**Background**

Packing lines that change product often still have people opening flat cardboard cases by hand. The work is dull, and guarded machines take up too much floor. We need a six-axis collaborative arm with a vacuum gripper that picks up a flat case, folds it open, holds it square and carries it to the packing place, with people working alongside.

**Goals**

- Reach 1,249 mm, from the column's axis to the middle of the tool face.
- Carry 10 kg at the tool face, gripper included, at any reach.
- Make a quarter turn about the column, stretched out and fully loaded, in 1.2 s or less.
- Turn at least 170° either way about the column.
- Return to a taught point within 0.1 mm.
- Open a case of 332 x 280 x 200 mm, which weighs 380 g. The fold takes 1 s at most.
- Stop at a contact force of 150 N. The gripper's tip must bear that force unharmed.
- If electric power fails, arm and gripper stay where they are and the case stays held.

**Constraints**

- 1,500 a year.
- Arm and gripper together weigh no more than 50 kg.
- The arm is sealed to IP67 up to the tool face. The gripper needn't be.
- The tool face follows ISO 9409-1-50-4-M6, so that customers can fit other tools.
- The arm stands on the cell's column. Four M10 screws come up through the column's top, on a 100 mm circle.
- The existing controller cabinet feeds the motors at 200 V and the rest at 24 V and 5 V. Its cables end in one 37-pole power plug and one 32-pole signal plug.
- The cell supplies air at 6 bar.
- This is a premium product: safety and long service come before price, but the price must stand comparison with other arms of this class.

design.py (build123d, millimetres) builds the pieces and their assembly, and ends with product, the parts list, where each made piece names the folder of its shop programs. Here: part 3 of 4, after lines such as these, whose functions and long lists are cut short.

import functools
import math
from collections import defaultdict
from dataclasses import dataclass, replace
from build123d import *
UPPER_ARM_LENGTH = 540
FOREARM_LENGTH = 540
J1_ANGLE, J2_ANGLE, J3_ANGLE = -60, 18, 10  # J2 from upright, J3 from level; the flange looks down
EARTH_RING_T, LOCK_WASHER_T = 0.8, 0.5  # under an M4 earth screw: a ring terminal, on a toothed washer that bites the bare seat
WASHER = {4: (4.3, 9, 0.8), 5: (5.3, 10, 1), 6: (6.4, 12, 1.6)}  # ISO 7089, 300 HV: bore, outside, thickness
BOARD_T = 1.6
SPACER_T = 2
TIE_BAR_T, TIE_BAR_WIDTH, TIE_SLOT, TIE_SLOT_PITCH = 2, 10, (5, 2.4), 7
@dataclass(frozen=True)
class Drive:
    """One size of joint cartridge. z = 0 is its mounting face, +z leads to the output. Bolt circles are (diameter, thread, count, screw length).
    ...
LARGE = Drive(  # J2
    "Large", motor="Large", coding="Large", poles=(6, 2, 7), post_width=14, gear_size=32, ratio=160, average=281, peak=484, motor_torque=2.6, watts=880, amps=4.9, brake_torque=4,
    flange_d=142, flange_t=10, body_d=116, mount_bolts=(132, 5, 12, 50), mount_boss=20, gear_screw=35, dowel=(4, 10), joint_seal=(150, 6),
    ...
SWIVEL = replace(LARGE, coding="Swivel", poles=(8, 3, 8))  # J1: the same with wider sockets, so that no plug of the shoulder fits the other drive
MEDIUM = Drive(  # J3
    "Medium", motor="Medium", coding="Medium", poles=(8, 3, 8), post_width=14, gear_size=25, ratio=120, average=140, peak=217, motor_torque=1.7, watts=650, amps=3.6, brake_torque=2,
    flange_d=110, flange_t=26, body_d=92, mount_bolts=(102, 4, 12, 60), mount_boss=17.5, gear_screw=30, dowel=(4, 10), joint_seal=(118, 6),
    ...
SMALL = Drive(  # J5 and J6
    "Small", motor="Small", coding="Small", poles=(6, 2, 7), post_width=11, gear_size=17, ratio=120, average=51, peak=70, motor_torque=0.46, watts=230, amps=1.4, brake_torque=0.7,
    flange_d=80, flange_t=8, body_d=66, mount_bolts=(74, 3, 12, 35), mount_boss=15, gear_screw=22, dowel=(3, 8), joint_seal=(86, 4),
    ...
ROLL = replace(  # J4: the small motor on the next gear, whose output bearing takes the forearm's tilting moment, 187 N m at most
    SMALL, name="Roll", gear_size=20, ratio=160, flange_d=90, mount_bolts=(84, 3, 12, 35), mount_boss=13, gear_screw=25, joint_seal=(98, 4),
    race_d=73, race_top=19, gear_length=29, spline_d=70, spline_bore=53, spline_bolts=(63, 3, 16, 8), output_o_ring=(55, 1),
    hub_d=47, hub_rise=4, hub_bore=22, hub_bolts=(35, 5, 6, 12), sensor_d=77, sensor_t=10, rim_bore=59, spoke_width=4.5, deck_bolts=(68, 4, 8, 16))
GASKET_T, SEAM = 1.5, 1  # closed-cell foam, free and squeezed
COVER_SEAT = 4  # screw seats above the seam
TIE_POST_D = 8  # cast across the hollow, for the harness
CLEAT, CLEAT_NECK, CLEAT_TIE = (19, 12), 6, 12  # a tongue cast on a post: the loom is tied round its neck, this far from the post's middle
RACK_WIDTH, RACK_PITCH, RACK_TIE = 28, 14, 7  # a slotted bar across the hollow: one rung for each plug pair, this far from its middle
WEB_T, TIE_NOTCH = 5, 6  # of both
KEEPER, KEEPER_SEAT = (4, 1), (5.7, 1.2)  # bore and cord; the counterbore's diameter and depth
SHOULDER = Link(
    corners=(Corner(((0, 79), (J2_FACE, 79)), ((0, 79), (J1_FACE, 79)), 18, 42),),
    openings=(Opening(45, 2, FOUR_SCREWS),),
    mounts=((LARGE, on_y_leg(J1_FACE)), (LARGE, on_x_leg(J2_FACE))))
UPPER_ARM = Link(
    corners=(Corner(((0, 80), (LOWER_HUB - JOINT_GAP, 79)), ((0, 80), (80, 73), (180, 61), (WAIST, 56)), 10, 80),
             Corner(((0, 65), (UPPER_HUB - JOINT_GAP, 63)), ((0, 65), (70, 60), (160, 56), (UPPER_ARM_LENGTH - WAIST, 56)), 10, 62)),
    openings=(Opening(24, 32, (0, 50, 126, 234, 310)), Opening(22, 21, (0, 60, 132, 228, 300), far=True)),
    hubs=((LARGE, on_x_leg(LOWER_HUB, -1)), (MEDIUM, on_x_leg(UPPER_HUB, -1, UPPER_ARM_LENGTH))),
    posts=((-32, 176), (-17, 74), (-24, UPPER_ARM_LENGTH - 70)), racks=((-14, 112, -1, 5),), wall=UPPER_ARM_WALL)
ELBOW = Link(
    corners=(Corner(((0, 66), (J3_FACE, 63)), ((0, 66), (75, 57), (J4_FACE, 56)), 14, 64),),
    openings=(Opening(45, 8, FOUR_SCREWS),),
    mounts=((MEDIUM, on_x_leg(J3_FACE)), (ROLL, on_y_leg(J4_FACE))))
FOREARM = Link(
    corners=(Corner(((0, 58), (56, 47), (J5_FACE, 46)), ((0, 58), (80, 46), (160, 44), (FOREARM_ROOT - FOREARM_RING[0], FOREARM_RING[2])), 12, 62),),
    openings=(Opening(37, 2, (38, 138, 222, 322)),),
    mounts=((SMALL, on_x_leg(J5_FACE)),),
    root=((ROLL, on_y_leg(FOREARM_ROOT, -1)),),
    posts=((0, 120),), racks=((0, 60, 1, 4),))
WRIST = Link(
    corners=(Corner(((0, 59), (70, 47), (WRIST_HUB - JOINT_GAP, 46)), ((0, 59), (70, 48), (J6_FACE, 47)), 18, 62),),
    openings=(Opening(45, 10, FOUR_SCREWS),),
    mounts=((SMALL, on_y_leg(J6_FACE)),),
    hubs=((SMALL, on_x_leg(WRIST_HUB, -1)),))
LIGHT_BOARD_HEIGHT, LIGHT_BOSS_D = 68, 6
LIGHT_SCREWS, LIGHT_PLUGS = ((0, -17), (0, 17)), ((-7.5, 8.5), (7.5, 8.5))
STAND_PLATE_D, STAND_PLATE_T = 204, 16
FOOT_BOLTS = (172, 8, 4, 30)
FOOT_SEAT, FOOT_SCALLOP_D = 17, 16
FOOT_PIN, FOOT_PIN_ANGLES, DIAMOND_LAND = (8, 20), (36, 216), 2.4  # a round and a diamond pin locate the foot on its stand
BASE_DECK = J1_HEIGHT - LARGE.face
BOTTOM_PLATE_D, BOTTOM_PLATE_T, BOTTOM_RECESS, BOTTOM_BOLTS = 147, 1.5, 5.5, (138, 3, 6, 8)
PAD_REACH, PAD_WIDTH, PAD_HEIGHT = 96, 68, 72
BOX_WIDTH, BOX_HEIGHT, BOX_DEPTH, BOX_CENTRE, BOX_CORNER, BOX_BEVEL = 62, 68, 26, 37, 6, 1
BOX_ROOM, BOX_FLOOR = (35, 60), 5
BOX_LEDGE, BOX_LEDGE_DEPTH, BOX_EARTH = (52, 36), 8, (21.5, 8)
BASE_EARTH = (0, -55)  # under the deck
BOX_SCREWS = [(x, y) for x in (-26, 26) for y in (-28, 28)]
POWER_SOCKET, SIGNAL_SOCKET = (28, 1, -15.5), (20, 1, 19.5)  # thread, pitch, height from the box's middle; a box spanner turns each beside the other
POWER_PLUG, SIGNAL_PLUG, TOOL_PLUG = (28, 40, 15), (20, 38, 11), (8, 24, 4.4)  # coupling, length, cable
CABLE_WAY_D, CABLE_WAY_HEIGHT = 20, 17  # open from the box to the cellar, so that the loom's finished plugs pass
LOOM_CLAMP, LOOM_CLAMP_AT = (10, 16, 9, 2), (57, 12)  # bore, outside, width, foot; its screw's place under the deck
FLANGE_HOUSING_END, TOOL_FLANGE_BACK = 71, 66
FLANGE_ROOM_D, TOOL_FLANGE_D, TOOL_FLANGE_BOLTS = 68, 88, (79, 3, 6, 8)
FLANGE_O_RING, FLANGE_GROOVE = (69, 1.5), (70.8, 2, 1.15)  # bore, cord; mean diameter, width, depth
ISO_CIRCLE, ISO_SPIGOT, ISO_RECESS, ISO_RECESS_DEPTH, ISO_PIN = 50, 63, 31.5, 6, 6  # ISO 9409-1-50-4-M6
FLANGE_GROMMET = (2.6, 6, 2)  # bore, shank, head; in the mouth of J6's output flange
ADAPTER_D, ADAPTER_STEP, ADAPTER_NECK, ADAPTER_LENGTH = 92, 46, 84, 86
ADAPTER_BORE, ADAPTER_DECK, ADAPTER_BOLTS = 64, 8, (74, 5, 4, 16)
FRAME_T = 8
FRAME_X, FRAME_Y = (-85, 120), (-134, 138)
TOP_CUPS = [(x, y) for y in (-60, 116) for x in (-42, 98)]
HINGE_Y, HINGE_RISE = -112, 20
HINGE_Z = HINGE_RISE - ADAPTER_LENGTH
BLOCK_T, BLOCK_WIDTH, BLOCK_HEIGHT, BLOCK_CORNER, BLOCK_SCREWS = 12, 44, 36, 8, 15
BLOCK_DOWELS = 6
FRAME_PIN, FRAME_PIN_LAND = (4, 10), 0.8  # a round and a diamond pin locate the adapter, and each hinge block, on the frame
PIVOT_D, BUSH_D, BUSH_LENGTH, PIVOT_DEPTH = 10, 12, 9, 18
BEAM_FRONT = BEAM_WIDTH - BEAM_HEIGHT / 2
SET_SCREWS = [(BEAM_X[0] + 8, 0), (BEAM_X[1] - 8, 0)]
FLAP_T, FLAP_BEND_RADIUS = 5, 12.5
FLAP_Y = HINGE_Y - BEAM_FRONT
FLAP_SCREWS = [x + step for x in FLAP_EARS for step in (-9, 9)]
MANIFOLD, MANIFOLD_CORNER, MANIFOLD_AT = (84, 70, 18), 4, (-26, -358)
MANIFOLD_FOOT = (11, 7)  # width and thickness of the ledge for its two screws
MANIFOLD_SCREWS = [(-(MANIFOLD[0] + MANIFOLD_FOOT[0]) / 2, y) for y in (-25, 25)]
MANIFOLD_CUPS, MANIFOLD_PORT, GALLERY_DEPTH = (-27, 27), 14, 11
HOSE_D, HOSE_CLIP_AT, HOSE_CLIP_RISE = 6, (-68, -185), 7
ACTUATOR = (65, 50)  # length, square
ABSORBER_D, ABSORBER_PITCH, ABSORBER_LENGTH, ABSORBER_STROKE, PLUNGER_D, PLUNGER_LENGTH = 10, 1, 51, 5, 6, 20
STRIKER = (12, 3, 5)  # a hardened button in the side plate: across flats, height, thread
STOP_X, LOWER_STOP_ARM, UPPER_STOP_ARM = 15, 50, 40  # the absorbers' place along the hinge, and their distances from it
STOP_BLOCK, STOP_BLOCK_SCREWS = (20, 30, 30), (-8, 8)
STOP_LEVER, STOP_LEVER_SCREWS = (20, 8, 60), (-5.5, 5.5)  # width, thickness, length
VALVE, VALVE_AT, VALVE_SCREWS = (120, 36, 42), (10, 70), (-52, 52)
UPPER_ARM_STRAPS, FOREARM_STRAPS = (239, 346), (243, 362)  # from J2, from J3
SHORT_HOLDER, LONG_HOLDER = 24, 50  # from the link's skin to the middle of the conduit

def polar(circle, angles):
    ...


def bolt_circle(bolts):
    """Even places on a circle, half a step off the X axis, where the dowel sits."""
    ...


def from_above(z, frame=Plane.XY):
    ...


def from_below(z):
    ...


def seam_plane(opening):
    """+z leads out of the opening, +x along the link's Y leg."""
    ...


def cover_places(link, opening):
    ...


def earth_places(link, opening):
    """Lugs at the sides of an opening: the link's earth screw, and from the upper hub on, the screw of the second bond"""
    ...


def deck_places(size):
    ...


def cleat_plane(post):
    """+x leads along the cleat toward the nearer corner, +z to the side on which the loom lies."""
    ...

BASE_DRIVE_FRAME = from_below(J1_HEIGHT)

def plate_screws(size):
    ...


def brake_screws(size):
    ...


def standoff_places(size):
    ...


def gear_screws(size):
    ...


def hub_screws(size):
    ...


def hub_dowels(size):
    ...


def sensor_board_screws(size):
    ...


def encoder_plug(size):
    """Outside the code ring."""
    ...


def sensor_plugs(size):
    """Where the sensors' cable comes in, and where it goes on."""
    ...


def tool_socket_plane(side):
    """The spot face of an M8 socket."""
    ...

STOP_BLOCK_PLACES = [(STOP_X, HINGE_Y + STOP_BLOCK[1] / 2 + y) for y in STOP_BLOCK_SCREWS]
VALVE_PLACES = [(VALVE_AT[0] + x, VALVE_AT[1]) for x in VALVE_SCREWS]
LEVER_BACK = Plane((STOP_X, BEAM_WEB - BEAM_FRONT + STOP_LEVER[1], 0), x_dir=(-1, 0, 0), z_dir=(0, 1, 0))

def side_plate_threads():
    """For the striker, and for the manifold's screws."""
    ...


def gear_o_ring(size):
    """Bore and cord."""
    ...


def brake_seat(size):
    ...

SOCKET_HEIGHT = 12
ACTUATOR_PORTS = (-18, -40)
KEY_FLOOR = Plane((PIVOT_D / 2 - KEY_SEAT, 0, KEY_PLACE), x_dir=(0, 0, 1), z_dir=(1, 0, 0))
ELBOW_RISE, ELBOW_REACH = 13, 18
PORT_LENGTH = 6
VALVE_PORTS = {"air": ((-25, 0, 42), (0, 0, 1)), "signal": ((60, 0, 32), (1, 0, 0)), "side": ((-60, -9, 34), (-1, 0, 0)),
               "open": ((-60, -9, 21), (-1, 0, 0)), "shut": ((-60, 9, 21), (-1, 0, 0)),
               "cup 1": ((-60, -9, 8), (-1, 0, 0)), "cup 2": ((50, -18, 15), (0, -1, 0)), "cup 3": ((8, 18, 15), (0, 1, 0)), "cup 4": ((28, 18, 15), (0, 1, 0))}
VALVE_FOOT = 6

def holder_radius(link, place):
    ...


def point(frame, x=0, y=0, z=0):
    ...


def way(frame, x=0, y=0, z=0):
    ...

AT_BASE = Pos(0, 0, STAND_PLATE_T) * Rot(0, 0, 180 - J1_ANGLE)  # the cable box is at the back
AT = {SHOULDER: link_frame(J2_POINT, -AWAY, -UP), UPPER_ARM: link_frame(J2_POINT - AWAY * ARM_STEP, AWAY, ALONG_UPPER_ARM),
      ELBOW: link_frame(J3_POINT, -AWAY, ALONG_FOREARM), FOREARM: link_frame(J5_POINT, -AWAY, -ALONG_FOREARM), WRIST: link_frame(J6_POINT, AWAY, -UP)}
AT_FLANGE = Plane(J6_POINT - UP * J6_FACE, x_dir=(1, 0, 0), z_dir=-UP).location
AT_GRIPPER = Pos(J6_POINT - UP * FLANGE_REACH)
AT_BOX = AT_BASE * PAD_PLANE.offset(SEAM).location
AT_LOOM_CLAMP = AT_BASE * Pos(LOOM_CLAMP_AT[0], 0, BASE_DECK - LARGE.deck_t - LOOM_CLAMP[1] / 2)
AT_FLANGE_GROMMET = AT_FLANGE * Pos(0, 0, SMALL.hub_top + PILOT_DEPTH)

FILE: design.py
AT_LIGHT = AT[SHOULDER] * seam_plane(SHOULDER.openings[0]).offset(LIGHT_BOARD_HEIGHT - BOARD_T).location
AT_VALVE = AT_GRIPPER * Pos(*VALVE_AT, -ADAPTER_LENGTH)
AT_HINGE = AT_GRIPPER * Pos(0, HINGE_Y, HINGE_Z)
AT_BLOCKS = [AT_HINGE * Plane((x, 0, 0), x_dir=(0, side, 0), z_dir=(side, 0, 0)).location for x, side in zip(FRAME_X, (1, -1))]
AT_LOWER_STOP = AT_HINGE * Pos(STOP_X, STRIKER[1] - BEAM_FRONT, -LOWER_STOP_ARM) * Rot(90, 0, 0)
AT_UPPER_STOP = AT_HINGE * Pos(STOP_X, UPPER_STOP_ARM, -LEVER_BACK.origin.Y)
AT_FLAP = AT_GRIPPER * Plane.XZ.offset(-FLAP_Y).location
AT_MANIFOLD = AT_FLAP * Pos(*MANIFOLD_AT, FLAP_T)
AT_SIDE_ELBOW = AT_MANIFOLD * Pos(MANIFOLD_PORT, 0, MANIFOLD[2]) * Rot(0, 0, 130)
AT_HOSE_CLIP = AT_FLAP * Pos(*HOSE_CLIP_AT, FLAP_T)
AT_TOP_ELBOWS = [AT_GRIPPER * Pos(x, y, -ADAPTER_LENGTH) * Rot(0, 0, turn) for (x, y), turn in zip(TOP_CUPS, (150, 110, 10, 170))]
AT_STRAPS = [(link, place, AT[link] * Plane((0, place, 0), x_dir=(0, 0, side), z_dir=(0, -side, 0)).location, reach)
             for link, places, side, reach in ((UPPER_ARM, UPPER_ARM_STRAPS, -1, SHORT_HOLDER), (FOREARM, [FOREARM_LENGTH - p for p in FOREARM_STRAPS], 1, LONG_HOLDER)) for place in places]


@dataclass
class RobotJoint:
    """fixed: the drive's frame on the link that carries its motor; output: the same frame on the link that it turns."""

    name: str
    size: Drive
    carrier: str
    fixed: Location
    driven: str
    output: Location
    limit: float
    angle: float
    speed: float
    reverse: bool = False  # the motor rides on the outer link


def seat(link, ends, k=0):
    return AT[link] * ends[k][1].location


JOINTS = J1, J2, J3, J4, J5, J6 = (
    RobotJoint("J1", SWIVEL, "shoulder", seat(SHOULDER, SHOULDER.mounts), "base", AT_BASE * BASE_DRIVE_FRAME.location, 190, J1_ANGLE, 120, reverse=True),
    RobotJoint("J2", LARGE, "shoulder", seat(SHOULDER, SHOULDER.mounts, 1), "upper arm", seat(UPPER_ARM, UPPER_ARM.hubs), 180, -J2_ANGLE, 120),
    RobotJoint("J3", MEDIUM, "elbow", seat(ELBOW, ELBOW.mounts), "upper arm", seat(UPPER_ARM, UPPER_ARM.hubs, 1), 285, -J2_ANGLE - J3_ANGLE, 180, reverse=True),
    RobotJoint("J4", ROLL, "elbow", seat(ELBOW, ELBOW.mounts, 1), "forearm", seat(FOREARM, FOREARM.root), 190, 0, 180),
    RobotJoint("J5", SMALL, "forearm", seat(FOREARM, FOREARM.mounts), "wrist", seat(WRIST, WRIST.hubs), 180, -90 - J3_ANGLE, 180),
    RobotJoint("J6", SMALL, "wrist", seat(WRIST, WRIST.mounts), "flange", AT_FLANGE, 225, 0, 180))
# Earth screws: the casting, its body, and the seat under the ring terminal
EARTHS = {"base earth": ("Base-1", "base", AT_BASE * from_below(BASE_DECK - LARGE.deck_t).location * Pos(*BASE_EARTH)),
          "box earth": ("Cable box-1", "base", AT_BOX * from_below(BOX_LEDGE_DEPTH).location * Pos(*BOX_EARTH)),
          **{f"{body} {kind}": (f"{body.capitalize()}-1", body, AT[link] * lug)
             for body, link in zip(("shoulder", "upper arm", "elbow", "forearm", "wrist"), AT)
             for kind, lug in zip(("earth", "bond"), [seam_plane(opening).location * Pos(*place) for opening in link.openings for place in earth_places(link, opening)])}}
TOOL_PORTS = {1: "Valve", -1: "Tool"}  # the M8 connectors on the two sides of the flange unit
TIE_BAR_STANDOFFS = {"J2": 30, "J4": 30, "J5": 30, "J6": 20}

# ================================================================ fitting, step by step
# Joint screws are of class 12.9; the castings are A356-T6. Screws in metal take thread locker, threads that carry air take sealant; neither is drawn
# The covers' screws have a dry nylon patch instead, since liquid locker cracks their plastic; earth screws go in bare.
# Dowels are m6 in H7 holes, set in one of their two pieces with retaining compound
PLACES, BODIES, JOINS, UNITS = defaultdict(list), defaultdict(list, base=[]), [], {}


def fit(piece, body, *places):
    """Notes copies of a piece on a body, and gives their names."""
    names = [f"{piece}-{len(PLACES[piece]) + k + 1}" for k in range(len(places))]
    PLACES[piece] += places
    BODIES[body] += names
    return names


def copies(piece, shape):
    return [place * shape for place in PLACES[piece]]


def join(first, others, how):
    JOINS.extend([name, others[k % len(others)], how] for k, name in enumerate(first))


class Bench:
    """The steps of one sub-assembly."""

    def __init__(self, name):
        self.name, self.steps = name, []

    def put(self, names, frame, travel):
        """They come along the frame's z axis: from above, or with a negative travel from below."""
        self.steps.append({"put": names, "from": way(frame, z=math.copysign(1, travel)), "travel": abs(travel)} if self.steps else {"put": names})
        return names

    def mount(self, other, frame, travel):
        GROUPS.append({"group": other.name, "steps": other.steps})
        self.put([f"@{other.name}"], frame, travel)

    def set_in(self, piece, body, frame, plane, places, travel):
        """Screws, dowels or standoffs on one face."""
        face = frame * plane.location
        return self.put(fit(piece, body, *[face * Pos(x, y) for x, y in places]), face, travel)


GROUPS = []


def screw_for(bolts):
    return f"Screw M{bolts[1]}x{bolts[3]}"


def dowel_for(size):
    return "Dowel {}x{}".format(*size.dowel)

def build_drive(joint):
    """One cartridge, built and run in on the bench."""
    size, fixed, output = joint.size, joint.fixed, joint.output
    bench, still, rotor, turning = Bench(f"{joint.name} drive"), joint.carrier, f"{joint.name} rotor", joint.driven

    def part(piece, body, z=0):
        return fit(f"{size.name} {piece}", body, (output if body == turning else fixed) * Pos(0, 0, z))

    def motor_part(piece, body, z=0):
        return fit(f"{size.motor} {piece}", body, (output if body == turning else fixed) * Pos(0, 0, z))

    def coded_part(piece, body):
        return fit(f"{size.coding} {piece}", body, fixed)

    def bearing(z):
        return motor_part("bearing inner ring", rotor, z) + motor_part("bearing outer ring", still, z)

    spindle = Bench(f"{joint.name} shaft")
    shaft = spindle.put(part("rotor shaft", rotor), fixed, 0)
    magnets = spindle.put(coded_part("magnet ring", rotor), fixed, -80)
    join(magnets, shaft, "glue")
    join(spindle.put(bearing(size.floor), fixed, 70)[:1], shaft, "press")

    housing = bench.put(part("motor housing", still), fixed, 0)
    join(bench.put(motor_part("shaft seal", still, size.seal_top - size.shaft_seal[1]), fixed, -60), housing, "press")
    stator = bench.put(coded_part("stator", still), fixed, -50)
    join(stator, housing, "glue")
    bench.put(motor_part("wave spring", still, size.bearing_top), fixed, -60)
    bench.mount(spindle, fixed, -140)
    bench.put(motor_part("rear plate", still), fixed, -60)
    back = from_below(size.plate_back)
    bench.set_in("Screw M3x12", still, fixed, back, plate_screws(size), 50)
    # For every press the shaft's other end is still bare, and stands on the anvil: no force passes through the balls.
    # The wave generator is pressed home: the ram stops on the shaft's front shoulder.
    join(bench.put(bearing(size.plate_back), fixed, -60)[:1], shaft, "press")
    bench.put(part("gear O-ring", still, size.flange_t + 0.4 * gear_o_ring(size)[1]), fixed, 60)
    gear = bench.put(part("flexspline", still) + part("outer race", still) + part("inner race", turning) + part("circular spline", turning) + part("wave generator", rotor), fixed, 60)
    join(gear[-1:], shaft, "press")
    # Four screws draw the brim down on its O-ring, metal to metal, before the guide tube and the code rings are bonded.
    bench.set_in(f"Screw M{size.mount_bolts[1]}x{size.gear_screw}", still, fixed, from_above(size.flange_t + size.race_top), gear_screws(size), 50)
    brake = bench.put(coded_part("brake", still) + coded_part("brake disc", rotor), fixed, -50)
    join(brake[1:], shaft, "press")
    bench.set_in(f"Screw M3x{size.brake[2]}", still, fixed, from_below(brake_seat(size)), brake_screws(size), 50)
    hub = bench.put(motor_part("tail hub", rotor), fixed, -30)
    join(hub, shaft, "press")
    steady = bench.put(motor_part("tail bearing inner ring", turning, size.tail_hub_end) + motor_part("tail bearing outer ring", rotor, size.tail_hub_end), fixed, -20)
    join(steady[1:], hub, "glue")
    join(bench.put(motor_part("motor encoder ring", rotor), fixed, -20), hub, "glue")
    bench.set_in(f"Standoff {size.standoff}", still, fixed, back, standoff_places(size), 50)
    encoder = bench.set_in(f"{size.coding} encoder board", still, fixed, back.offset(size.standoff), [(0, 0)], 20)
    board, upper = from_below(size.board_back), TIE_BAR_STANDOFFS.get(joint.name)
    bench.set_in("Pan screw M3x6", still, fixed, board, standoff_places(size)[:1 if upper else 3], 20)

    # Output flange and torque sensor take their dowels while each lies bare on the anvil: no force passes through the output bearing or the spokes.
    cap = Bench(f"{joint.name} output")
    flange = cap.put(part("output flange", turning), output, 0)
    join(cap.set_in(dowel_for(size), turning, output, from_above(size.hub_top - size.dowel[1] / 2), hub_dowels(size), 20), flange, "press")
    join(cap.set_in(f"{size.motor} nose seal", turning, output, from_below(size.nose_floor), [(0, 0)], 10), flange, "press")
    bench.put(part("output O-ring", turning, size.gear_top - 0.4 * size.output_o_ring[1]), output, 20)
    bench.mount(cap, output, 30)
    bench.set_in(screw_for(size.spline_bolts), turning, output, from_above(size.gear_top + size.output_t - size.spline_bolts[1] - 0.2), bolt_circle(size.spline_bolts), 30)
    # The guide tube is bonded into the flange where it stands, with its tail dry in the bearing, so it cures in line.
    tube = bench.put(part("guide tube", turning), output, -160)
    join(flange, tube, "glue")
    wheel = Bench(f"{joint.name} torque sensor")
    sensor = wheel.put(part("torque sensor", turning), output, 0)
    join(wheel.set_in(dowel_for(size), turning, output, from_above(size.face - size.dowel[1] / 2), polar(size.deck_bolts[0], [90]), 20), sensor, "press")
    bench.mount(wheel, output, 20)
    bench.set_in(screw_for(size.hub_bolts), turning, output, from_above(size.face - size.hub_bolts[1] - 0.2), hub_screws(size), 30)
    foil = bench.put(part("gauge foil", turning), output, 10)
    join(foil, sensor, "glue")
    bench.set_in("Spacer", turning, output, from_above(size.face), sensor_board_screws(size), 10)
    reader = bench.set_in("Tool board" if joint is J6 else f"{size.name} sensor board", turning, output, from_above(size.face + SPACER_T), [(0, 0)], 10)
    join(foil, reader, "solder")
    bench.set_in("Pan screw M3x10", turning, output, from_above(size.face + SPACER_T + BOARD_T), sensor_board_screws(size), 20)
    join(bench.set_in(dowel_for(size), still, fixed, from_below(size.dowel[1] / 2), polar(size.mount_bolts[0], [180]), 100), housing, "press")
    join(bench.put(motor_part("output encoder ring", turning), fixed, -20), tube, "glue")
    UNITS[joint.name] = dict(stator=stator[0], magnets=magnets[0], brake=brake[0], spline=gear[0 if joint.reverse else 3], cam=gear[-1], flange=flange[0], encoder=encoder[0], sensor=reader[0])
    if upper:
        pair = standoff_places(size)[1:]
        bench.set_in(f"Standoff {upper}", still, fixed, board, pair, 20)
        UNITS[joint.name]["bar"], = bench.set_in(f"{size.motor} tie bar", still, fixed, board.offset(upper), [(0, pair[0][1])], 10)
        bench.set_in("Pan screw M3x6", still, fixed, board.offset(upper + TIE_BAR_T), pair, 20)
    return bench


def mount_drive(bench, joint):
    """A film of flange sealant on the mounting face keeps water out; it isn't drawn"""
    size = joint.size
    bench.mount(build_drive(joint), joint.fixed, 130)
    bench.set_in(screw_for(size.mount_bolts), joint.carrier, joint.fixed, from_above(size.flange_t + size.race_top), bolt_circle(size.mount_bolts), 100)


def fit_seal(bench, joint, holder):
    seal = fit(f"{joint.size.name} joint seal", joint.driven, joint.output * from_below(joint.size.seal_floor).location)
    join(bench.put(seal, joint.output, -20), holder, "press")


def fit_ring(bench, joint, piece, link):
    ring = bench.put(fit(piece, joint.driven, joint.output), joint.output, -20)
    join(ring, link, "glue")
    fit_seal(bench, joint, ring)


def screw_deck(bench, joint, travel):
    """Each screw comes with its hardened washer captive on it."""
    size, screw = joint.size, joint.size.deck_bolts[1]
    for piece, z in ((f"Washer M{screw}", size.deck_back), (screw_for(size.deck_bolts), size.deck_back + WASHER[screw][2])):
        names = bench.set_in(piece, joint.driven, joint.output, from_above(z), deck_places(size), travel)
    UNITS[joint.name]["deck screw"] = names[0]


def load_root(bench):
    """The forearm's screws and washers go in on the bench, through the open root, and their keepers hold them drawn back while the forearm is put on J4.
    Only a plain long key goes down the tube: it stands square on each screw and reads its torque and angle."""
    size, frame, (_, screw, _, length) = J4.size, J4.output, J4.size.deck_bolts
    bench.set_in("Screw keeper", J4.driven, frame, from_below(size.face + KEEPER_SEAT[1] - KEEPER[1] / 2), deck_places(size), 20)
    for piece, z in ((f"Washer M{screw}", size.deck_back), (screw_for(size.deck_bolts), size.deck_back + WASHER[screw][2])):
        for x, y in deck_places(size):
            bench.steps.append({"put": fit(piece, J4.driven, frame * Pos(x, y, z)), "path": [way(frame, z=length + 1), way(frame, -x, -y), way(frame, z=-100)]})


def fit_earth(bench, name):
    _, body, frame = EARTHS[name]
    bench.set_in("Lock washer", body, frame, from_above(0), [(0, 0)], 60)
    bench.set_in("Screw M4x8", body, frame, from_above(EARTH_RING_T + LOCK_WASHER_T), [(0, 0)], 60)


def start(piece, body, frame):
    bench = Bench(piece.lower())
    return bench, bench.put(fit(piece, body, frame), frame, 0)


def build_arm():
    """From the base out: shoulder and elbow take their drives on the bench, forearm and wrist theirs on the arm, and each link is screwed on through its opening."""
    arm, base = start("Base", "base", AT_BASE)
    fit_ring(arm, J1, "Base ring", base)

    shoulder, _ = start("Shoulder", "shoulder", AT[SHOULDER])
    mount_drive(shoulder, J1)
    mount_drive(shoulder, J2)
    arm.mount(shoulder, J1.fixed, -110)
    screw_deck(arm, J1, 60)

    upper_arm, casting = start("Upper arm", "upper arm", AT[UPPER_ARM])
    fit_seal(upper_arm, J2, casting)
    fit_seal(upper_arm, J3, casting)
    arm.mount(upper_arm, J2.fixed, 110)
    screw_deck(arm, J2, 120)

    elbow, _ = start("Elbow", "elbow", AT[ELBOW])
    mount_drive(elbow, J3)
    mount_drive(elbow, J4)
    arm.mount(elbow, J3.fixed, -110)
    screw_deck(arm, J3, 120)

    forearm, casting = start("Forearm", "forearm", AT[FOREARM])
    fit_ring(forearm, J4, "Forearm ring", casting)
    load_root(forearm)
    arm.mount(forearm, J4.fixed, 80)
    mount_drive(arm, J5)

    wrist, casting = start("Wrist", "wrist", AT[WRIST])
    fit_seal(wrist, J5, casting)
    arm.mount(wrist, J5.fixed, 80)
    screw_deck(arm, J5, 110)
    mount_drive(arm, J6)

    flange, housing = start("Flange housing", "flange", AT_FLANGE)
    join(flange.set_in("Dowel 3x8", "flange", AT_FLANGE, from_above(TOOL_FLANGE_BACK - 4), polar(TOOL_FLANGE_BOLTS[0], [60]), 20), housing, "press")
    fit_ring(flange, J6, "Wrist ring", housing)
    arm.mount(flange, J6.fixed, 80)
    screw_deck(arm, J6, 40)
    join(arm.put(fit("Flange grommet", "flange", AT_FLANGE_GROMMET), AT_FLANGE, 40), [UNITS["J6"]["flange"]], "press")
    for side in (1, -1):
        arm.set_in(f"{TOOL_PORTS[side]} socket", "flange", AT_FLANGE, tool_socket_plane(side), [(0, 0)], 20)
    return arm


def close_opening(arm, name, body, link, opening):
    plane = seam_plane(opening)
    join(arm.set_in(f"{name} gasket", body, AT[link], plane, [(0, 0)], 90), [f"{body.capitalize()}-1"], "glue")
    frame = AT[link] * plane.location
    lid, cover = start(f"{name} cover", body, frame)
    join(lid.set_in("Cover limiter", body, AT[link], plane, cover_places(link, opening), 90), cover, "press")
    if link is SHOULDER:
        join(lid.put(fit("Lens", body, frame), frame, 40), cover, "glue")
        lid.put(fit("Light board", body, AT_LIGHT), frame, -80)
        lid.set_in("Tapping screw", body, AT_LIGHT, from_below(0), LIGHT_SCREWS, 90)
    arm.mount(lid, frame, 90)
    arm.set_in("Screw M4x10", body, AT[link], plane.offset(COVER_SEAT), cover_places(link, opening), 110)


COVERS = (("Shoulder", "shoulder", SHOULDER, 0), ("Lower hub", "upper arm", UPPER_ARM, 0), ("Upper hub", "upper arm", UPPER_ARM, 1),
          ("Elbow", "elbow", ELBOW, 0), ("Forearm", "forearm", FOREARM, 0), ("Wrist", "wrist", WRIST, 0))


def close_arm(arm):
    """The cable box comes with the shoulder loom on it. That is drawn in, plugs first, until the box seats, and is clamped from below; then the lids go on."""
    arm.put(fit("Box gasket", "base", AT_BOX * Pos(0, 0, -(SEAM + GASKET_T) / 2)), AT_BOX, 40)
    arm.set_in("Limiter 4", "base", AT_BOX, from_above(-SEAM), BOX_SCREWS, 20)
    box, _ = start("Cable box", "base", AT_BOX)
    for piece, (_, _, y) in (("Power socket", POWER_SOCKET), ("Signal socket", SIGNAL_SOCKET)):
        box.set_in(piece, "base", AT_BOX, from_above(BOX_DEPTH), [(0, y)], 30)
    fit_earth(box, "box earth")
    arm.mount(box, AT_BOX, 40)
    for name in EARTHS:
        if name != "box earth":
            fit_earth(arm, name)
    arm.set_in("Screw M4x30", "base", AT_BOX, from_above(BOX_DEPTH - 4.2), BOX_SCREWS, 50)
    arm.put(fit("Loom clamp", "base", AT_LOOM_CLAMP), AT_BASE, -40)
    arm.set_in("Screw M4x8", "base", AT_LOOM_CLAMP, from_below(LOOM_CLAMP[1] / 2 - LOOM_CLAMP[3]), [(0, LOOM_CLAMP_AT[1])], 40)
    under = from_below(BOTTOM_RECESS)
    arm.set_in("Bottom gasket", "base", AT_BASE, under.offset((SEAM - GASKET_T) / 2), [(0, 0)], 20)
    arm.set_in("Limiter 3", "base", AT_BASE, under, bolt_circle(BOTTOM_BOLTS), 20)
    arm.set_in("Bottom plate", "base", AT_BASE, under.offset(SEAM), [(0, 0)], 20)
    arm.set_in("Pan screw M3x8", "base", AT_BASE, under.offset(SEAM + BOTTOM_PLATE_T), bolt_circle(BOTTOM_BOLTS), 20)
    for name, body, link, k in COVERS:
        close_opening(arm, name, body, link, link.openings[k])
    end, flange = start("Tool flange", "flange", AT_FLANGE)
    join(end.set_in("Flange lid", "flange", AT_FLANGE, from_below(TOOL_FLANGE_BACK), [(0, 0)], 10), flange, "glue")
    end.set_in("Flange O-ring", "flange", AT_FLANGE, from_below(TOOL_FLANGE_BACK + FLANGE_GROOVE[2] / 2), [(0, 0)], 10)
    arm.mount(end, AT_FLANGE, 20)
    arm.set_in(screw_for(TOOL_FLANGE_BOLTS), "flange", AT_FLANGE, from_above(FLANGE_HOUSING_END - 3), bolt_circle(TOOL_FLANGE_BOLTS), 30)
    stand, plate = start("Stand plate", "base", AT_BASE * Pos(0, 0, -STAND_PLATE_T))
    for pin, angle in zip(("Dowel {}x{}".format(*FOOT_PIN), "Diamond pin"), FOOT_PIN_ANGLES):
        join(stand.set_in(pin, "base", AT_BASE * Rot(0, 0, angle), from_above(-FOOT_PIN[1] / 2), polar(FOOT_BOLTS[0], [0]), 20), plate, "press")
    arm.mount(stand, AT_BASE, -20)
    for x, y in bolt_circle(FOOT_BOLTS):
        arm.steps.append({"put": fit(screw_for(FOOT_BOLTS), "base", AT_BASE * Pos(x, y, FOOT_SEAT)), "path": [[0, 0, 40], way(AT_BASE, 3 * x, 3 * y)]})
    for piece, (_, _, y) in (("Power plug", POWER_SOCKET), ("Signal plug", SIGNAL_SOCKET)):
        arm.set_in(piece, "base", AT_BOX, from_above(BOX_DEPTH + SOCKET_HEIGHT), [(0, y)], 20)


def set_frame_pins(bench, frame, plane, pair, holder):
    """The pair lies along the plane's X axis, the way in which the diamond pin is relieved."""
    for kind, place in zip(("Dowel", "Diamond pin"), pair):
        join(bench.set_in("{} {}x{}".format(kind, *FRAME_PIN), "flange", frame, plane, [place], 20), holder, "press")


def build_gripper(arm):
    top, under = from_above(-ADAPTER_LENGTH), from_below(-ADAPTER_LENGTH - FRAME_T)
    spool, adapter = start("Adapter", "flange", AT_GRIPPER * Rot(0, 0, 180))
    join(spool.set_in("Dowel 6x14", "flange", AT_GRIPPER, from_above(-8), polar(ISO_CIRCLE, [270]), 20), adapter, "press")
    set_frame_pins(spool, AT_GRIPPER, from_below(5 - ADAPTER_LENGTH), polar(ADAPTER_BOLTS[0], (0, 180)), adapter)
    arm.mount(spool, AT_GRIPPER, -20)
    arm.set_in("Screw M6x16", "flange", AT_GRIPPER, from_below(-ADAPTER_DECK), bolt_circle((ISO_CIRCLE, 6, 4)), 110)

    hand, _ = start("Frame", "flange", AT_GRIPPER * Pos(0, 0, -ADAPTER_LENGTH - FRAME_T))
    hand.put(fit("Stop block", "flange", AT_GRIPPER * Pos(STOP_X, HINGE_Y + STOP_BLOCK[1] / 2, under.origin.Z)), AT_GRIPPER, -20)
    hand.set_in("Screw M5x16", "flange", AT_GRIPPER, top, STOP_BLOCK_PLACES, 30)
    for side, place in zip(("left", "right"), AT_BLOCKS):
        bearing = Bench(f"{side} hinge block")
        block = bearing.put(fit("Hinge block", "flange", place), place, 0)
        join(bearing.put(fit("Bush", "flange", place), place, 20), block, "press")
        set_frame_pins(bearing, place, Plane.XZ.offset(HINGE_RISE - 5), [(x, BLOCK_T / 2) for x in (-BLOCK_DOWELS, BLOCK_DOWELS)], block)
        hand.mount(bearing, AT_GRIPPER, 40)
        hand.set_in("Screw M5x16", "flange", place, Plane.XZ.offset(HINGE_RISE + FRAME_T), [(x, BLOCK_T / 2) for x in (-BLOCK_SCREWS, BLOCK_SCREWS)], 30)
        if side == "left":
            hand.put(fit("Actuator", "flange", place) + fit("Actuator shaft", "flap", place), place, -40)
            hand.set_in("Screw M4x16", "flange", place, from_above(BLOCK_T - 4.2), [(-BLOCK_SCREWS, 0), (BLOCK_SCREWS, 0)], 220)
            hand.set_in("Key", "flap", place, KEY_FLOOR, [(0, 0)], 10)
            beam, _ = start("Hinge beam", "flap", AT_HINGE)
            beam.put(fit("Stop lever", "flap", AT_HINGE), AT_HINGE * LEVER_BACK.location, 30)
            beam.set_in("Screw M4x16", "flap", AT_HINGE, LEVER_BACK, [(0, z) for z in STOP_LEVER_SCREWS], 40)
            hand.mount(beam, place, 200)
    hand.put(fit("Pivot pin", "flap", AT_BLOCKS[1]), AT_BLOCKS[1], -40)
    hand.set_in("Set screw", "flap", AT_HINGE, from_above(PIVOT_D / 2 + 6), SET_SCREWS, 20)
    for name, place, out, nut in (("lower", AT_LOWER_STOP, 0, BEAM_FRONT - STRIKER[1]), ("upper", AT_UPPER_STOP, ABSORBER_STROKE, HINGE_RISE - LEVER_BACK.origin.Y)):
        stop = Bench(f"{name} absorber")
        stop.put(fit("Shock absorber", "flange", place) + fit("Side-load adapter", "flange", place) + fit("Absorber plunger", f"{name} plunger", place * Pos(0, 0, out)), place, 0)
        stop.put(fit("Absorber nut", "flange", place * Pos(0, 0, -nut)), place, -60)
        hand.mount(stop, place, 90)
    hand.put(fit("Valve terminal", "flange", AT_VALVE), AT_GRIPPER, 50)
    hand.set_in("Screw M4x12", "flange", AT_GRIPPER, top.offset(VALVE_FOOT), VALVE_PLACES, 60)
    hand.put(fit("Top cup", "flange", *[AT_GRIPPER * Pos(x, y, -ADAPTER_LENGTH - FRAME_T) for x, y in TOP_CUPS]), AT_GRIPPER, -20)
    hand.put(fit("Hose elbow", "flange", *AT_TOP_ELBOWS), AT_GRIPPER, 50)
    arm.mount(hand, AT_GRIPPER, -60)
    arm.set_in(screw_for(ADAPTER_BOLTS), "flange", AT_GRIPPER, under, bolt_circle(ADAPTER_BOLTS), 60)

    flap, plate = start("Side plate", "flap", AT_FLAP)
    flap.put(fit("Striker", "flap", AT_FLAP * Pos(*side_plate_threads().places[0]) * from_below(0).location), AT_FLAP, -20)
    flap.put(fit("Manifold", "flap", AT_MANIFOLD), AT_FLAP, 20)
    flap.set_in("Screw M5x12", "flap", AT_MANIFOLD, from_above(MANIFOLD_FOOT[1]), MANIFOLD_SCREWS, 40)
    flap.put(fit("Side cup", "flap", *[AT_MANIFOLD * Pos(x, 0, -FLAP_T) for x in MANIFOLD_CUPS]), AT_FLAP, -40)
    flap.set_in("Gallery plug", "flap", AT_MANIFOLD, Plane.YZ.offset(MANIFOLD[0] / 2), [(0, GALLERY_DEPTH)], 30)
    flap.put(fit("Hose elbow", "flap", AT_SIDE_ELBOW), AT_FLAP, 20)
    join(flap.put(fit("Hose clip", "flap", AT_HOSE_CLIP), AT_FLAP, 20), plate, "glue")
    arm.mount(flap, AT_FLAP, 60)
    arm.set_in("Screw M5x12", "flap", AT_FLAP, from_above(FLAP_T), [(x, HINGE_Z) for x in FLAP_SCREWS], 30)
    for side in (1, -1):
        arm.set_in(f"{TOOL_PORTS[side]} plug", "flange", AT_FLANGE, tool_socket_plane(side).offset(SOCKET_HEIGHT), [(0, 0)], 20)


STRAP_NAMES = ("Lower arm strap", "Upper arm strap", "Rear forearm strap", "Front forearm strap")


def dress(arm):
    for name, (link, place, frame, reach) in zip(STRAP_NAMES, AT_STRAPS):
        body, casting = ("upper arm", "Upper arm-1") if link is UPPER_ARM else ("forearm", "Forearm-1")
        holder = fit("Short holder" if reach == SHORT_HOLDER else "Long holder", body, frame * Pos(holder_radius(link, place), 0))
        arm.put(holder, frame * Rot(0, 90, 0), 40)
        straps = fit(name, body, frame)
        arm.steps.append({"put": straps, "in_place": "tied"})
        join(straps, [casting], "tie")
        join(straps, holder, "tie")
    arm.put(fit("Case", "flange", AT_GRIPPER), AT_GRIPPER, -400)


# ================================================================ wiring
# Supplies, all from the controller's cabinet, which also holds the servo amplifiers, the fuses, the contactors and the stop button that drops them:
#   200 V, three phases and earth to each motor, from its own amplifier: J1 and J2 4.9 A, J3 3.6 A, J4 to J6 1.4 A; power socket, pins 1 to 24
#   24 V, one switched pair to each brake, 0.5 A; without it the springs shut the brake; power socket, pins 25 to 36
#   earth: each motor's earth wire passes one casting's earth screw on its way, in a ring terminal sized for two wires; pin 37 earths the cable box.
#     A second bond runs on screws of its own from the upper arm to elbow, forearm and wrist. All are AWG20: 0.04 ohm from the wrist to the socket, under 0.1 with any one broken
#   each winding's thermistor goes from the motor's plug to the encoder board, which reports it with the angle
#   5 V, 0.15 A, and a screened data pair from each amplifier to its own encoder board: 2.5 Mbit/s, the rotor's angle at 16 kHz; signal socket, pins 1 to 24
#   5 V, 0.25 A, and a screened pair for each of the two safety channels, chained through six torque sensors and the status light: all torques at 1 kHz.
#     The controller stops the arm if the channels disagree or one is silent; signal socket, pins 25 to 30. Each 5 V feed is fused at 0.5 A; the screens end on the socket's shell
#   24 V, fused at 0.5 A, to the tool board; signal socket, pins 31 and 32. OUT1 and OUT2 shut off the ejectors of the top and the side cups, OUT3 and OUT4 swing the side plate
#     up and down, IN1 is the end switch. With all outputs off, the cups hold and the plate stands still
ENCODER_CORES = (("+5V", "red", 0.15), ("GND", "black", 0.15), ("DATA_P", "white", 0.03), ("DATA_N", "green", 0.03))
SENSOR_CORES = (("+5V", "red", 0.25), ("GND", "black", 0.25), ("DATA_P_A", "white", 0.03), ("DATA_N_A", "green", 0.03), ("DATA_P_B", "yellow", 0.03), ("DATA_N_B", "blue", 0.03))
# Only loose wires and single screened pairs cross a joint, none over 1.4 across, which bears 1400 degrees a metre. The looms are tied with every joint at mid-travel.
SCREENED_PAIR = ("2x0.05 screened robot cable", 1.4)  # twisted, in thin FEP, with a served screen
TORSION_LENGTH = {"J1": (4, 4), "J2": (4, 4), "J3": (8, 52), "J4": (4, 100), "J5": (10, 14), "J6": (4, 4)}  # on the axis, behind the drive's tail and beyond its output face
SHELL_TAG = 33
VALVE_PINS, TOOL_PINS = {1: "+24V", 2: "OUT2", 3: "GND", 4: "OUT1", 5: "OUT3", 6: "OUT4"}, {1: "+24V", 3: "GND", 4: "IN1"}
M8_COLOURS = {1: "brown", 2: "white", 3: "blue", 4: "black", 5: "grey", 6: "pink"}
BOND = ("upper arm bond", "elbow bond", "forearm bond", "wrist bond")
EARTH_OF = {"J1": "base", "J2": "shoulder", "J3": "upper arm", "J4": "elbow", "J5": "forearm", "J6": "wrist"}
CASTINGS = {UPPER_ARM: "Upper arm-1", FOREARM: "Forearm-1"}
BUNDLE_AT = {"J2 bar": 11, "lower post": 8.8, "middle post": 10, "upper post": 10, "J4 bar": 8.8, "forearm post": 6.5, "J5 tie": 4, "J5 bar": 4.7, "J6 bar": 6}

# The three looms part at plug pairs under the covers of lower hub and forearm; each housing passes the guide tubes.
# A pair: the loom before it, its housing, its rung of the rack, the free lengths to its tie, on to its housing and behind it, and the ends that are fed through it
PAIRS = {"motors 3 4": (0, "Nano-Fit 2x4", 0, (59, 12, 60), ("J3 motor", "J4 motor", "elbow earth")),
         "motors 5 6": (0, "Nano-Fit 2x4", 1, (50, 12, 52), ("J5 motor", "J6 motor", "forearm earth", "wrist earth")),
         "encoders 3 4": (0, "DF11 10", 2, (47, 14.5, 51), ("J3 encoder", "J4 encoder")),
         "encoders 5 6": (0, "DF11 10", 3, (50, 14.5, 56), ("J5 encoder", "J6 encoder")),
         "brakes": (0, "Nano-Fit 2x5", 4, (59, 12, 60), ("J3 brake", "J4 brake", "J5 brake", "J6 brake", "tool")),
         "motor 6": (1, "Nano-Fit 2x3", 0, (51, 12, 50), ("J6 motor", "wrist earth", "wrist bond")),
         "brake 6": (1, "DF11 4", 1, (46, 14.5, 47), ("J6 brake", "tool")),
         "encoder 6": (1, "DF11 6", 2, (46, 14.5, 47), ("J6 encoder",)),
         "sensors": (1, "DF11 8", 3, (51, 14.5, 52), ("J5 sensor in",))}
PAIR_T, RACK_STEP = 7, 12  # over a pair's housings, which lie on the rack and part this far beyond its middle

# Free lengths between the holds and to the plugs
FREE_LENGTH = {
    "power": 46, "signal": 81, "clamp": 23, "cellar": 10, "J2 bar": 260, "lower post": 305, "upper post": 322, "J4 bar": 306, "forearm post": 459, "J5 tie": 101, "J6 bar": 181,
    "flange grommet": 145, "tool": 21, "light in": 135, "light out": 125, "J1 motor": 70, "J1 brake": 75, "J1 encoder": 75, "J2 motor": 70, "J2 brake": 75,
    "J2 encoder": 75, "J3 motor": 60, "J3 brake": 65, "J3 encoder": 65, "J4 motor": 55, "J4 brake": 60, "J4 encoder": 55, "J5 motor": 50, "J5 brake": 65,
    "J5 encoder": 60, "J6 motor": 50, "J6 brake": 55, "J6 encoder": 48, "J1 sensor in": 75, "J1 sensor out": 75, "J2 sensor in": 180, "J2 sensor out": 160,
    "J3 sensor in": 85, "J3 sensor out": 165, "J4 sensor in": 335, "J4 sensor out": 280, "J5 sensor in": 90, "J5 sensor out": 40, "box earth": 36, "base earth": 70,
    "shoulder earth": 75, "upper arm earth": 90, "elbow earth": 65, "forearm earth": 60, "wrist earth": 55,
    "upper arm bond": 80, "elbow bond": 65, "forearm bond": 60, "wrist bond": 55, "Valve socket leads": 45, "Tool socket leads": 45,
    "Cup hose 1": 150, "Cup hose 2": 100, "Cup hose 3": 60, "Cup hose 4": 60, "Opening hose": 175, "Shutting hose": 205, "Side hose": 372, "side elbow": 172,
    "Valve cable": 150, "Switch cable": 175, "Power cable": 154, "Signal cable": 150, "eye 1": 524, "eye 2": 108, "eye 3": 905, "eye 4": 120, "valve": 975,
}


def tie(copy, frame, place, along):
    return {"tie": copy, "at": point(frame, *place), "along": way(frame, *along)}


def wire_end(copy, by, frame, place, out, **more):
    return {"on": copy, "by": by, "at": point(frame, *place), "out": way(frame, *out), **more}


def bar_place(joint, along=0, hold=""):
    """Where the bundle lies on a drive's tie bar; along is toward that drive's axis. A second hold takes the next pair of slots."""
    size, bundle = joint.size, BUNDLE_AT[hold or f"{joint.name} bar"]
    return TIE_SLOT_PITCH * bool(hold), along - size.standoff_circle / 4, size.board_back - TIE_BAR_STANDOFFS[joint.name] - TIE_BAR_T - bundle / 2


def solder_cups(copy, socket, rings):
    """The back of a round socket; rings are (circle, contacts), numbered in turn."""
    frame = AT_BOX * Pos(0, socket[2], BOX_DEPTH - BOX_FLOOR)
    cups = [place for circle, count in rings for place in bolt_circle((circle, 0, count))]
    return wire_end(copy, "solder", frame, (), (0, 0, -1), after="Signal socket-1", pins={str(k): point(frame, *place) for k, place in enumerate(cups, 1)})


def through(joint):
    """Along a joint's axis, from the base outward. This straight stretch takes the joint's twist."""
    behind, beyond_face = TORSION_LENGTH[joint.name]
    points = [point(joint.fixed, z=z) for z in (joint.size.tail - behind, joint.size.plate_back, 0, joint.size.face + beyond_face)]
    return points[::-1] if joint.reverse else points


class Loom:
    """A harness inside the arm, finished and tested on a board. It runs through the guide tubes, and is held on both sides of every joint.
    later: the step at which the ends and ties that follow are closed, if not at once."""

    def __init__(self, name, after):
        self.ends, self.holds, self.runs, self.wires, self.cables, self.later = {}, {}, [], [], [], {}
        self.harness = {"name": name, "after": after, "ends": self.ends, "holds": self.holds, "runs": self.runs, "wires": self.wires, "cables": self.cables}

    def run(self, start, end, *points, **cover):
        self.runs.append({"via": [start, FREE_LENGTH[end], *points, end], **cover})

    def tie_to_post(self, name, link, k):
        frame = AT[link] * cleat_plane(link.posts[k]).location
        self.holds[name] = tie(CASTINGS[link], frame, (CLEAT_TIE, 0, (TIE_POST_D + BUNDLE_AT[name]) / 2), (1,)) | self.later

    def tie_to_bar(self, joint, hold=""):
        self.holds[hold or f"{joint.name} bar"] = tie(UNITS[joint.name]["bar"], joint.fixed, bar_place(joint, 0, hold), (0, 1)) | self.later

    def feed_drive(self, joint, bar, hold=""):
        name, size, units = joint.name, joint.size, UNITS[joint.name]
        housing = {"keyed": "by its number of poles, which no other drive within its reach has", **self.later}
        for part, copy, by, x in (("motor", units["stator"], f"Nano-Fit {size.poles[0]}", size.socket_x), ("brake", units["brake"], f"JST PH {size.poles[1]}", -size.socket_x)):
            self.ends[f"{name} {part}"] = wire_end(copy, by, joint.fixed, (x, 0, size.board_back), (0, 0, -1), row=way(joint.fixed, y=1), **housing)
        self.ends[f"{name} encoder"] = {"board": units["encoder"], "ref": "J1", **housing}
        plug = encoder_plug(size)
        for part, x, y, rise in (("motor", size.socket_x, 0, 18), ("brake", -size.socket_x, 0, 18), ("encoder", -plug[0], plug[1], 22)):
            self.run(hold or f"{bar.name} bar", f"{name} {part}", point(bar.fixed, *bar_place(bar, 8, hold)), point(joint.fixed, 0.85 * x, 0.85 * y, size.board_back - rise))

    def feed_sensor(self, joint, hold, side, *points, rise=20, **cover):
        k = ("in", "out").index(side)
        self.ends[f"{joint.name} sensor {side}"] = {"board": UNITS[joint.name]["sensor"], "ref": f"J{k + 1}", "keyed": "both sockets are wired alike", **self.later}
        self.run(hold, f"{joint.name} sensor {side}", *points, point(joint.output, *sensor_plugs(joint.size)[k], joint.size.face + rise), **cover)

    def earth(self, name, hold, *points, out=(0.6, -0.8), **more):
        casting, _, frame = EARTHS[name]
        self.ends[name] = wire_end(casting, "ring M4", frame, (0, 0, LOCK_WASHER_T), out, row=way(frame, z=1), **self.later, **more)
        self.run(hold, name, *points)

    def part_at(self, k, hold, mate=None):
        """One half of each plug pair after loom k. The inner half is tied to the rack right behind its housing; the outer half names its mate."""
        link, casting = list(CASTINGS.items())[k]
        (x, y, inward, rungs), = link.racks
        x -= (WEB_T + PAIR_T) / 2
        for name, (before, by, rung, lengths, _) in PAIRS.items():
            if before == k:
                z = RACK_PITCH * (rung - (rungs - 1) / 2)
                self.ends[name] = {"on": casting, "by": by, "at": point(AT[link], x, y - inward * RACK_STEP, z), "out": way(AT[link], y=-inward if mate else inward),
                                   "row": way(AT[link], z=1), "keyed": "like pairs have their plug on opposite looms", **({"mates": f"{mate}.{name}"} if mate else {}), **self.later}
                if mate:
                    self.runs.append([hold, lengths[2], name])
                else:
                    self.holds[f"{name} tie"] = tie(casting, AT[link], (x, y + inward * RACK_TIE, z), (0, 1)) | self.later
                    self.runs.append([hold, lengths[0], f"{name} tie", lengths[1], name])

def shoulder_loom():
    loom = Loom("Shoulder loom", "@cable box")
    loom.ends["power"] = solder_cups("Power socket-1", POWER_SOCKET, ((7, 6), (14, 12), (21, 18), (0, 1)))
    loom.ends["signal"] = solder_cups("Signal socket-1", SIGNAL_SOCKET, ((12, 16), (8, 11), (4, 5), (15, 1)))
    loom.holds["fork"] = {"at": point(AT_BASE, PAD_REACH - 16, 0, CABLE_WAY_HEIGHT), "along": way(AT_BASE, 1)}
    loom.holds["clamp"] = {"by": "Loom clamp-1", "at": point(AT_LOOM_CLAMP), "along": way(AT_BASE, 1), "after": "Loom clamp-1"}
    loom.holds["cellar"] = {"at": point(AT_LOOM_CLAMP, -FREE_LENGTH["cellar"]), "along": way(AT_BASE, 1)}
    loom.tie_to_bar(J2)
    loom.tie_to_post("lower post", UPPER_ARM, 1)
    for name, x, y in (("power", 0, POWER_SOCKET[2] - 5), ("signal", 8, 0)):
        loom.run("fork", name, point(AT_BOX, 0, CABLE_WAY_HEIGHT - BOX_CENTRE, -6), point(AT_BOX, x, y, 6))
    loom.run("fork", "clamp")
    loom.run("clamp", "cellar")
    loom.run("cellar", "J2 bar", point(AT_BASE, 25, 0, CABLE_WAY_HEIGHT - 3), *through(J1), point(J2.fixed, *bar_place(J2, -8)))
    loom.run("J2 bar", "lower post", point(J2.fixed, 0, -5, J2.size.tail - 22), *through(J2), point(AT[UPPER_ARM], -14, 12))
    for k, side in enumerate(("in", "out")):
        loom.ends[f"light {side}"] = {"board": "Light board-1", "ref": f"J{k + 1}", "keyed": "both sockets are wired alike"}
        loom.run("J2 bar", f"light {side}", point(AT[SHOULDER], -4, 2, 4), point(AT[SHOULDER], -30, 0, 25), point(AT_LIGHT, *LIGHT_PLUGS[k], -25))
        loom.feed_sensor(J1, "cellar", side)
    loom.feed_drive(J1, J2)
    loom.feed_drive(J2, J2)
    loom.feed_sensor(J2, "lower post", "in")
    loom.earth("box earth", "power", out=(0, -1), after="Signal socket-1")
    loom.earth("base earth", "cellar", out=(-0.6, 0.8))
    loom.earth("shoulder earth", "J2 bar", point(J2.fixed, *bar_place(J2, 8)))
    loom.earth("upper arm earth", "lower post", point(AT[UPPER_ARM], -28, 38, -12))
    loom.part_at(0, "lower post")
    return loom


def elbow_loom():
    """J4's sensor is plugged while it lies open on the elbow; then the forearm is slid on over the loom's tail."""
    loom = Loom("Elbow loom", UNITS["J3"]["deck screw"])
    loom.tie_to_post("middle post", UPPER_ARM, 0)
    loom.tie_to_post("upper post", UPPER_ARM, 2)
    loom.tie_to_bar(J4)
    loom.run("middle post", "upper post", cover="spiral")
    loom.run("upper post", "J4 bar", point(AT[UPPER_ARM], -38, UPPER_ARM_LENGTH - 22), *through(J3))
    loom.run("J4 bar", "forearm post", point(J4.fixed, *bar_place(J4, 9)), *through(J4), point(AT[FOREARM], -11, 150))
    loom.run("forearm post", "J5 tie", point(AT[FOREARM], -19, 62, 8), point(J5.fixed, *bar_place(J5, -8, "J5 tie")))
    loom.feed_sensor(J2, "middle post", "out", point(AT[UPPER_ARM], -36, 112, 8), point(AT[UPPER_ARM], -28, 60, 14))
    for side in ("in", "out"):
        loom.feed_sensor(J3, "upper post", side)
    loom.feed_sensor(J4, "forearm post", "in", *(point(AT[FOREARM], *p) for p in ((-16, 92, -6), (-28, 96, -18), (-24, 135, -20))), cover="ties")
    loom.feed_sensor(J4, "forearm post", "out", point(AT[FOREARM], -14, 150, 5), cover="ties")
    loom.feed_drive(J3, J4)
    loom.feed_drive(J4, J4)
    loom.earth("elbow earth", "J4 bar", point(J4.fixed, *bar_place(J4, 8)))
    loom.earth("elbow bond", "J4 bar", point(J4.fixed, *bar_place(J4, 8)), out=(0.6, 0.8))
    loom.earth("upper arm bond", "upper post")
    loom.later = {"after": "@forearm"}
    loom.tie_to_post("forearm post", FOREARM, 0)
    loom.later = {"after": "Flange grommet-1"}
    loom.tie_to_bar(J5, "J5 tie")
    loom.feed_drive(J5, J5, "J5 tie")
    loom.earth("forearm earth", "J5 tie", point(J5.fixed, *bar_place(J5, 8, "J5 tie")))
    loom.earth("forearm bond", "J5 tie", point(J5.fixed, *bar_place(J5, 8, "J5 tie")), out=(0.6, 0.8))
    loom.part_at(1, "forearm post")
    loom.later = {"after": "@cable box"}
    loom.part_at(0, "middle post", "Shoulder loom")
    return loom


def wrist_loom():
    """J5's sensor is plugged before the J6 drive goes in beside it."""
    loom = Loom("Wrist loom", UNITS["J5"]["deck screw"])
    loom.tie_to_bar(J5)
    loom.run("J5 bar", "J6 bar", point(J5.fixed, *bar_place(J5, 9)), *through(J5))
    loom.run("J6 bar", "flange grommet", point(J6.fixed, *bar_place(J6, 9)), *through(J6)[:-1])
    loom.run("flange grommet", "tool")
    loom.feed_sensor(J5, "J6 bar", "in", point(AT[WRIST], -2, 0, 3), point(AT[WRIST], -6, -12, 6), point(AT[WRIST], 4, -22, 3))
    loom.feed_sensor(J5, "J6 bar", "out", point(AT[WRIST], 23, 4, 5), point(AT[WRIST], 22, 11, 11), point(AT[WRIST], 17, 16, 8), rise=16, dressed=True)
    loom.later = {"after": "Flange grommet-1"}
    loom.holds["flange grommet"] = {"by": "Flange grommet-1", "at": point(AT_FLANGE_GROMMET, z=(FLANGE_GROMMET[2] - FLANGE_GROMMET[1]) / 2), "along": way(AT_FLANGE, z=1), **loom.later}
    loom.ends["tool"] = {"board": "Tool board-1", "ref": "J1", **loom.later}
    loom.tie_to_bar(J6)
    loom.feed_drive(J6, J6)
    loom.earth("wrist earth", "J6 bar", point(J6.fixed, *bar_place(J6, 8)))
    loom.earth("wrist bond", "J6 bar", point(J6.fixed, *bar_place(J6, 8)), out=(0.6, 0.8))
    loom.part_at(1, "J5 bar", "Elbow loom")
    return loom


def arm_looms():
    looms, taken = [shoulder_loom(), elbow_loom(), wrist_loom()], defaultdict(int)

    def stretches(start, pins, end, last_pins):
        """A line is cut at each plug pair on its way, and takes the next free pins there."""
        first, last = (next(k for k, loom in enumerate(looms) if name in loom.ends) for name in (start, end))
        for k in range(first, last):
            pair = next(name for name, (before, *_, fed) in PAIRS.items() if before == k and end in fed)
            free = range(taken[pair] + 1, taken[pair] + len(pins) + 1)
            yield looms[k], start, pins, pair, free
            start, pins, taken[pair] = pair, free, free[-1]
        yield looms[last], start, pins, end, last_pins

    def wire(net, start, pin, end, last_pin, gauge, colour, *amps):
        for loom, a, (p,), b, (q,) in stretches(start, [pin], end, [last_pin]):
            loom.wires.append([net, f"{a}.{p}", f"{b}.{q}", f"AWG{gauge} PTFE 600 V {colour}", *amps])

    def data_line(cores, start, end, first_pin=0):
        """Two loose wires for the supply, and a screened pair for each channel. The screens' drain wires share the pin after the last core."""
        first, screen = first_pin or 1, len(cores) + 1
        for k, (net, colour, amps) in enumerate(cores[:2]):
            wire(net, start, first + k, end, 1 + k, 28, colour, amps)
        for k in range(2, len(cores), 2):
            for loom, a, ps, b, qs in stretches(start, [first + k, first + k + 1, SHELL_TAG if first_pin else screen], end, [k + 1, k + 2, screen]):
                loom.cables.append({"kind": SCREENED_PAIR[0], "d": SCREENED_PAIR[1], "from": a, "to": b,
                                    "cores": [[net, str(p), str(q), colour, amps] for (net, colour, amps), p, q in zip([*cores[k:k + 2], ("SCREEN", "screen", 0)], ps, qs)]})

    for k, joint in enumerate(JOINTS):
        name, ring, heavy = joint.name, f"{EARTH_OF[joint.name]} earth", joint.size.motor != "Small"
        for pin, (phase, colour) in enumerate((("U", "brown"), ("V", "black"), ("W", "grey")), 1):
            wire(f"{name}_{phase}", "power", 4 * k + pin, f"{name} motor", pin, 20 if heavy else 24, colour, joint.size.amps)
        for stretch in (("power", 4 * k + 4, ring, 1), (ring, 1, f"{name} motor", 4)):
            wire("PE", *stretch, 20, "green-yellow")
        for pin, (pole, colour) in enumerate((("P", "orange"), ("M", "blue")), 1):
            wire(f"{name}_BRAKE_{pole}", "power", 24 + 2 * k + pin, f"{name} brake", pin, 26, colour, 0.5)
        for pin, net in ((5, "WINDING"), (6, "GND")):
            wire(net, f"{name} motor", pin, f"{name} encoder", pin + 1, 26, "white", 0.01)
        data_line(ENCODER_CORES, "signal", f"{name} encoder", 4 * k + 1)
    wire("PE", "power", 37, "box earth", 1, 20, "green-yellow")
    for before, screw in zip(BOND, BOND[1:]):
        wire("PE", before, 1, screw, 1, 20, "green-yellow")
    chain = ("J1 sensor", "light", "J2 sensor", "J3 sensor", "J4 sensor", "J5 sensor")
    data_line(SENSOR_CORES, "signal", "J1 sensor in", 25)
    for before, node in zip(chain, chain[1:]):
        data_line(SENSOR_CORES, f"{before} out", f"{node} in")
    # No motor wire passes J6, so there the pairs go without a screen, as loose fine wires that bear its twist.
    for pin, (net, colour, amps) in enumerate(SENSOR_CORES, 1):
        wire(net, "J5 sensor out", pin, "tool", pin, 28, colour, min(amps, 0.05))
    wire("+24V", "signal", 31, "tool", 7, 26, "violet", 0.5)
    wire("GND", "signal", 32, "tool", 8, 26, "black", 0.5)
    return [loom.harness for loom in looms]


def tool_leads(side, ref, pins):
    """From the tool board to an M8 socket."""
    name = f"{TOOL_PORTS[side]} socket"
    socket = wire_end(f"{name}-1", "lead", AT_FLANGE * tool_socket_plane(side).location, (0, 0, -8), (0, 0, -1))
    return {"name": f"{name} leads", "after": "Tool socket-1", "ends": {"board": {"board": "Tool board-1", "ref": ref}, "socket": socket}, "runs": [["board", FREE_LENGTH[f"{name} leads"], "socket"]],
            "wires": [[net, f"board.{k}", f"socket.{pin}", f"AWG28 PTFE {M8_COLOURS[pin]}", 0.3] for k, (pin, net) in enumerate(pins.items(), 1)]}


def single_line(name, kind, d, start, end, points, **more):
    return {"name": name, "ends": {"a": start, "b": end}, "runs": [["a", FREE_LENGTH[name], *points, "b"]], "cables": [{"kind": kind, "d": d, "from": "a", "to": "b", **more}]}


def valve_port(name, by="fitting"):
    place, out = VALVE_PORTS[name]
    return wire_end("Valve terminal-1", by, AT_VALVE, Vector(place) + Vector(out) * PORT_LENGTH, out)


def gripper_lines():
    def hose(name, port, end, *points):
        return single_line(name, "blue PU hose 6x4", HOSE_D, valve_port(port), end, [point(AT_GRIPPER, *p) for p in points])

    def tool_plug(side, by):
        name = TOOL_PORTS[side]
        return wire_end(f"{name} socket-1", by, AT_FLANGE * tool_socket_plane(side).location, (0, 0, SOCKET_HEIGHT + TOOL_PLUG[1]), (0, 0, 1), drawn=f"{name} plug-1")

    def cores(pins):
        return [[net, str(pin), str(pin), M8_COLOURS[pin], 0.2 if net == "+24V" else 0.05] for pin, net in pins.items()]

    elbows = [wire_end(f"Hose elbow-{k}", "fitting", frame, (ELBOW_REACH, 0, ELBOW_RISE), (1,)) for k, frame in enumerate([*AT_TOP_ELBOWS, AT_SIDE_ELBOW], 1)]
    vanes = [wire_end("Actuator-1", "fitting", AT_BLOCKS[0], (ACTUATOR[1] / 2 + 10, 8, z), (1,)) for z in ACTUATOR_PORTS]
    switch = wire_end("Actuator-1", "lead", AT_BLOCKS[0], (0, ACTUATOR[1] / 2 - 2, -50), (0, 1))
    side_hose = hose("Side hose", "side", elbows[4], (-84, 35, -46), (-70, -60, -38), (-62, -130, -38), (-62, -162, -90))
    side_hose["holds"] = {"clip": {"by": "Hose clip-1", "at": point(AT_HOSE_CLIP, z=HOSE_CLIP_RISE), "along": [0, 0, 1]}}
    side_hose["runs"][0][-1:] = ["clip", FREE_LENGTH["side elbow"], "b"]
    return [
        *(hose(f"Cup hose {k}", f"cup {k}", elbows[k - 1], *points) for k, points in enumerate(([(-88, 30, -79), (-85, -25, -77)], [], [], []), 1)),
        hose("Opening hose", "open", vanes[0], (-100, 25, -62)),
        hose("Shutting hose", "shut", vanes[1], (-120, 35, -62)),
        side_hose,
        single_line("Valve cable", "6x0.14 black PUR cable", TOOL_PLUG[2], tool_plug(1, "M8 6"), valve_port("signal", "lead"), [point(AT_GRIPPER, 122, 35, -20)], cores=cores(VALVE_PINS)),
        single_line("Switch cable", "3x0.14 black PUR cable", 3.5, tool_plug(-1, "M8 4"), switch, [point(AT_GRIPPER, -120, -30, 14), point(AT_GRIPPER, -135, -100, -10)], cores=cores(TOOL_PINS))]
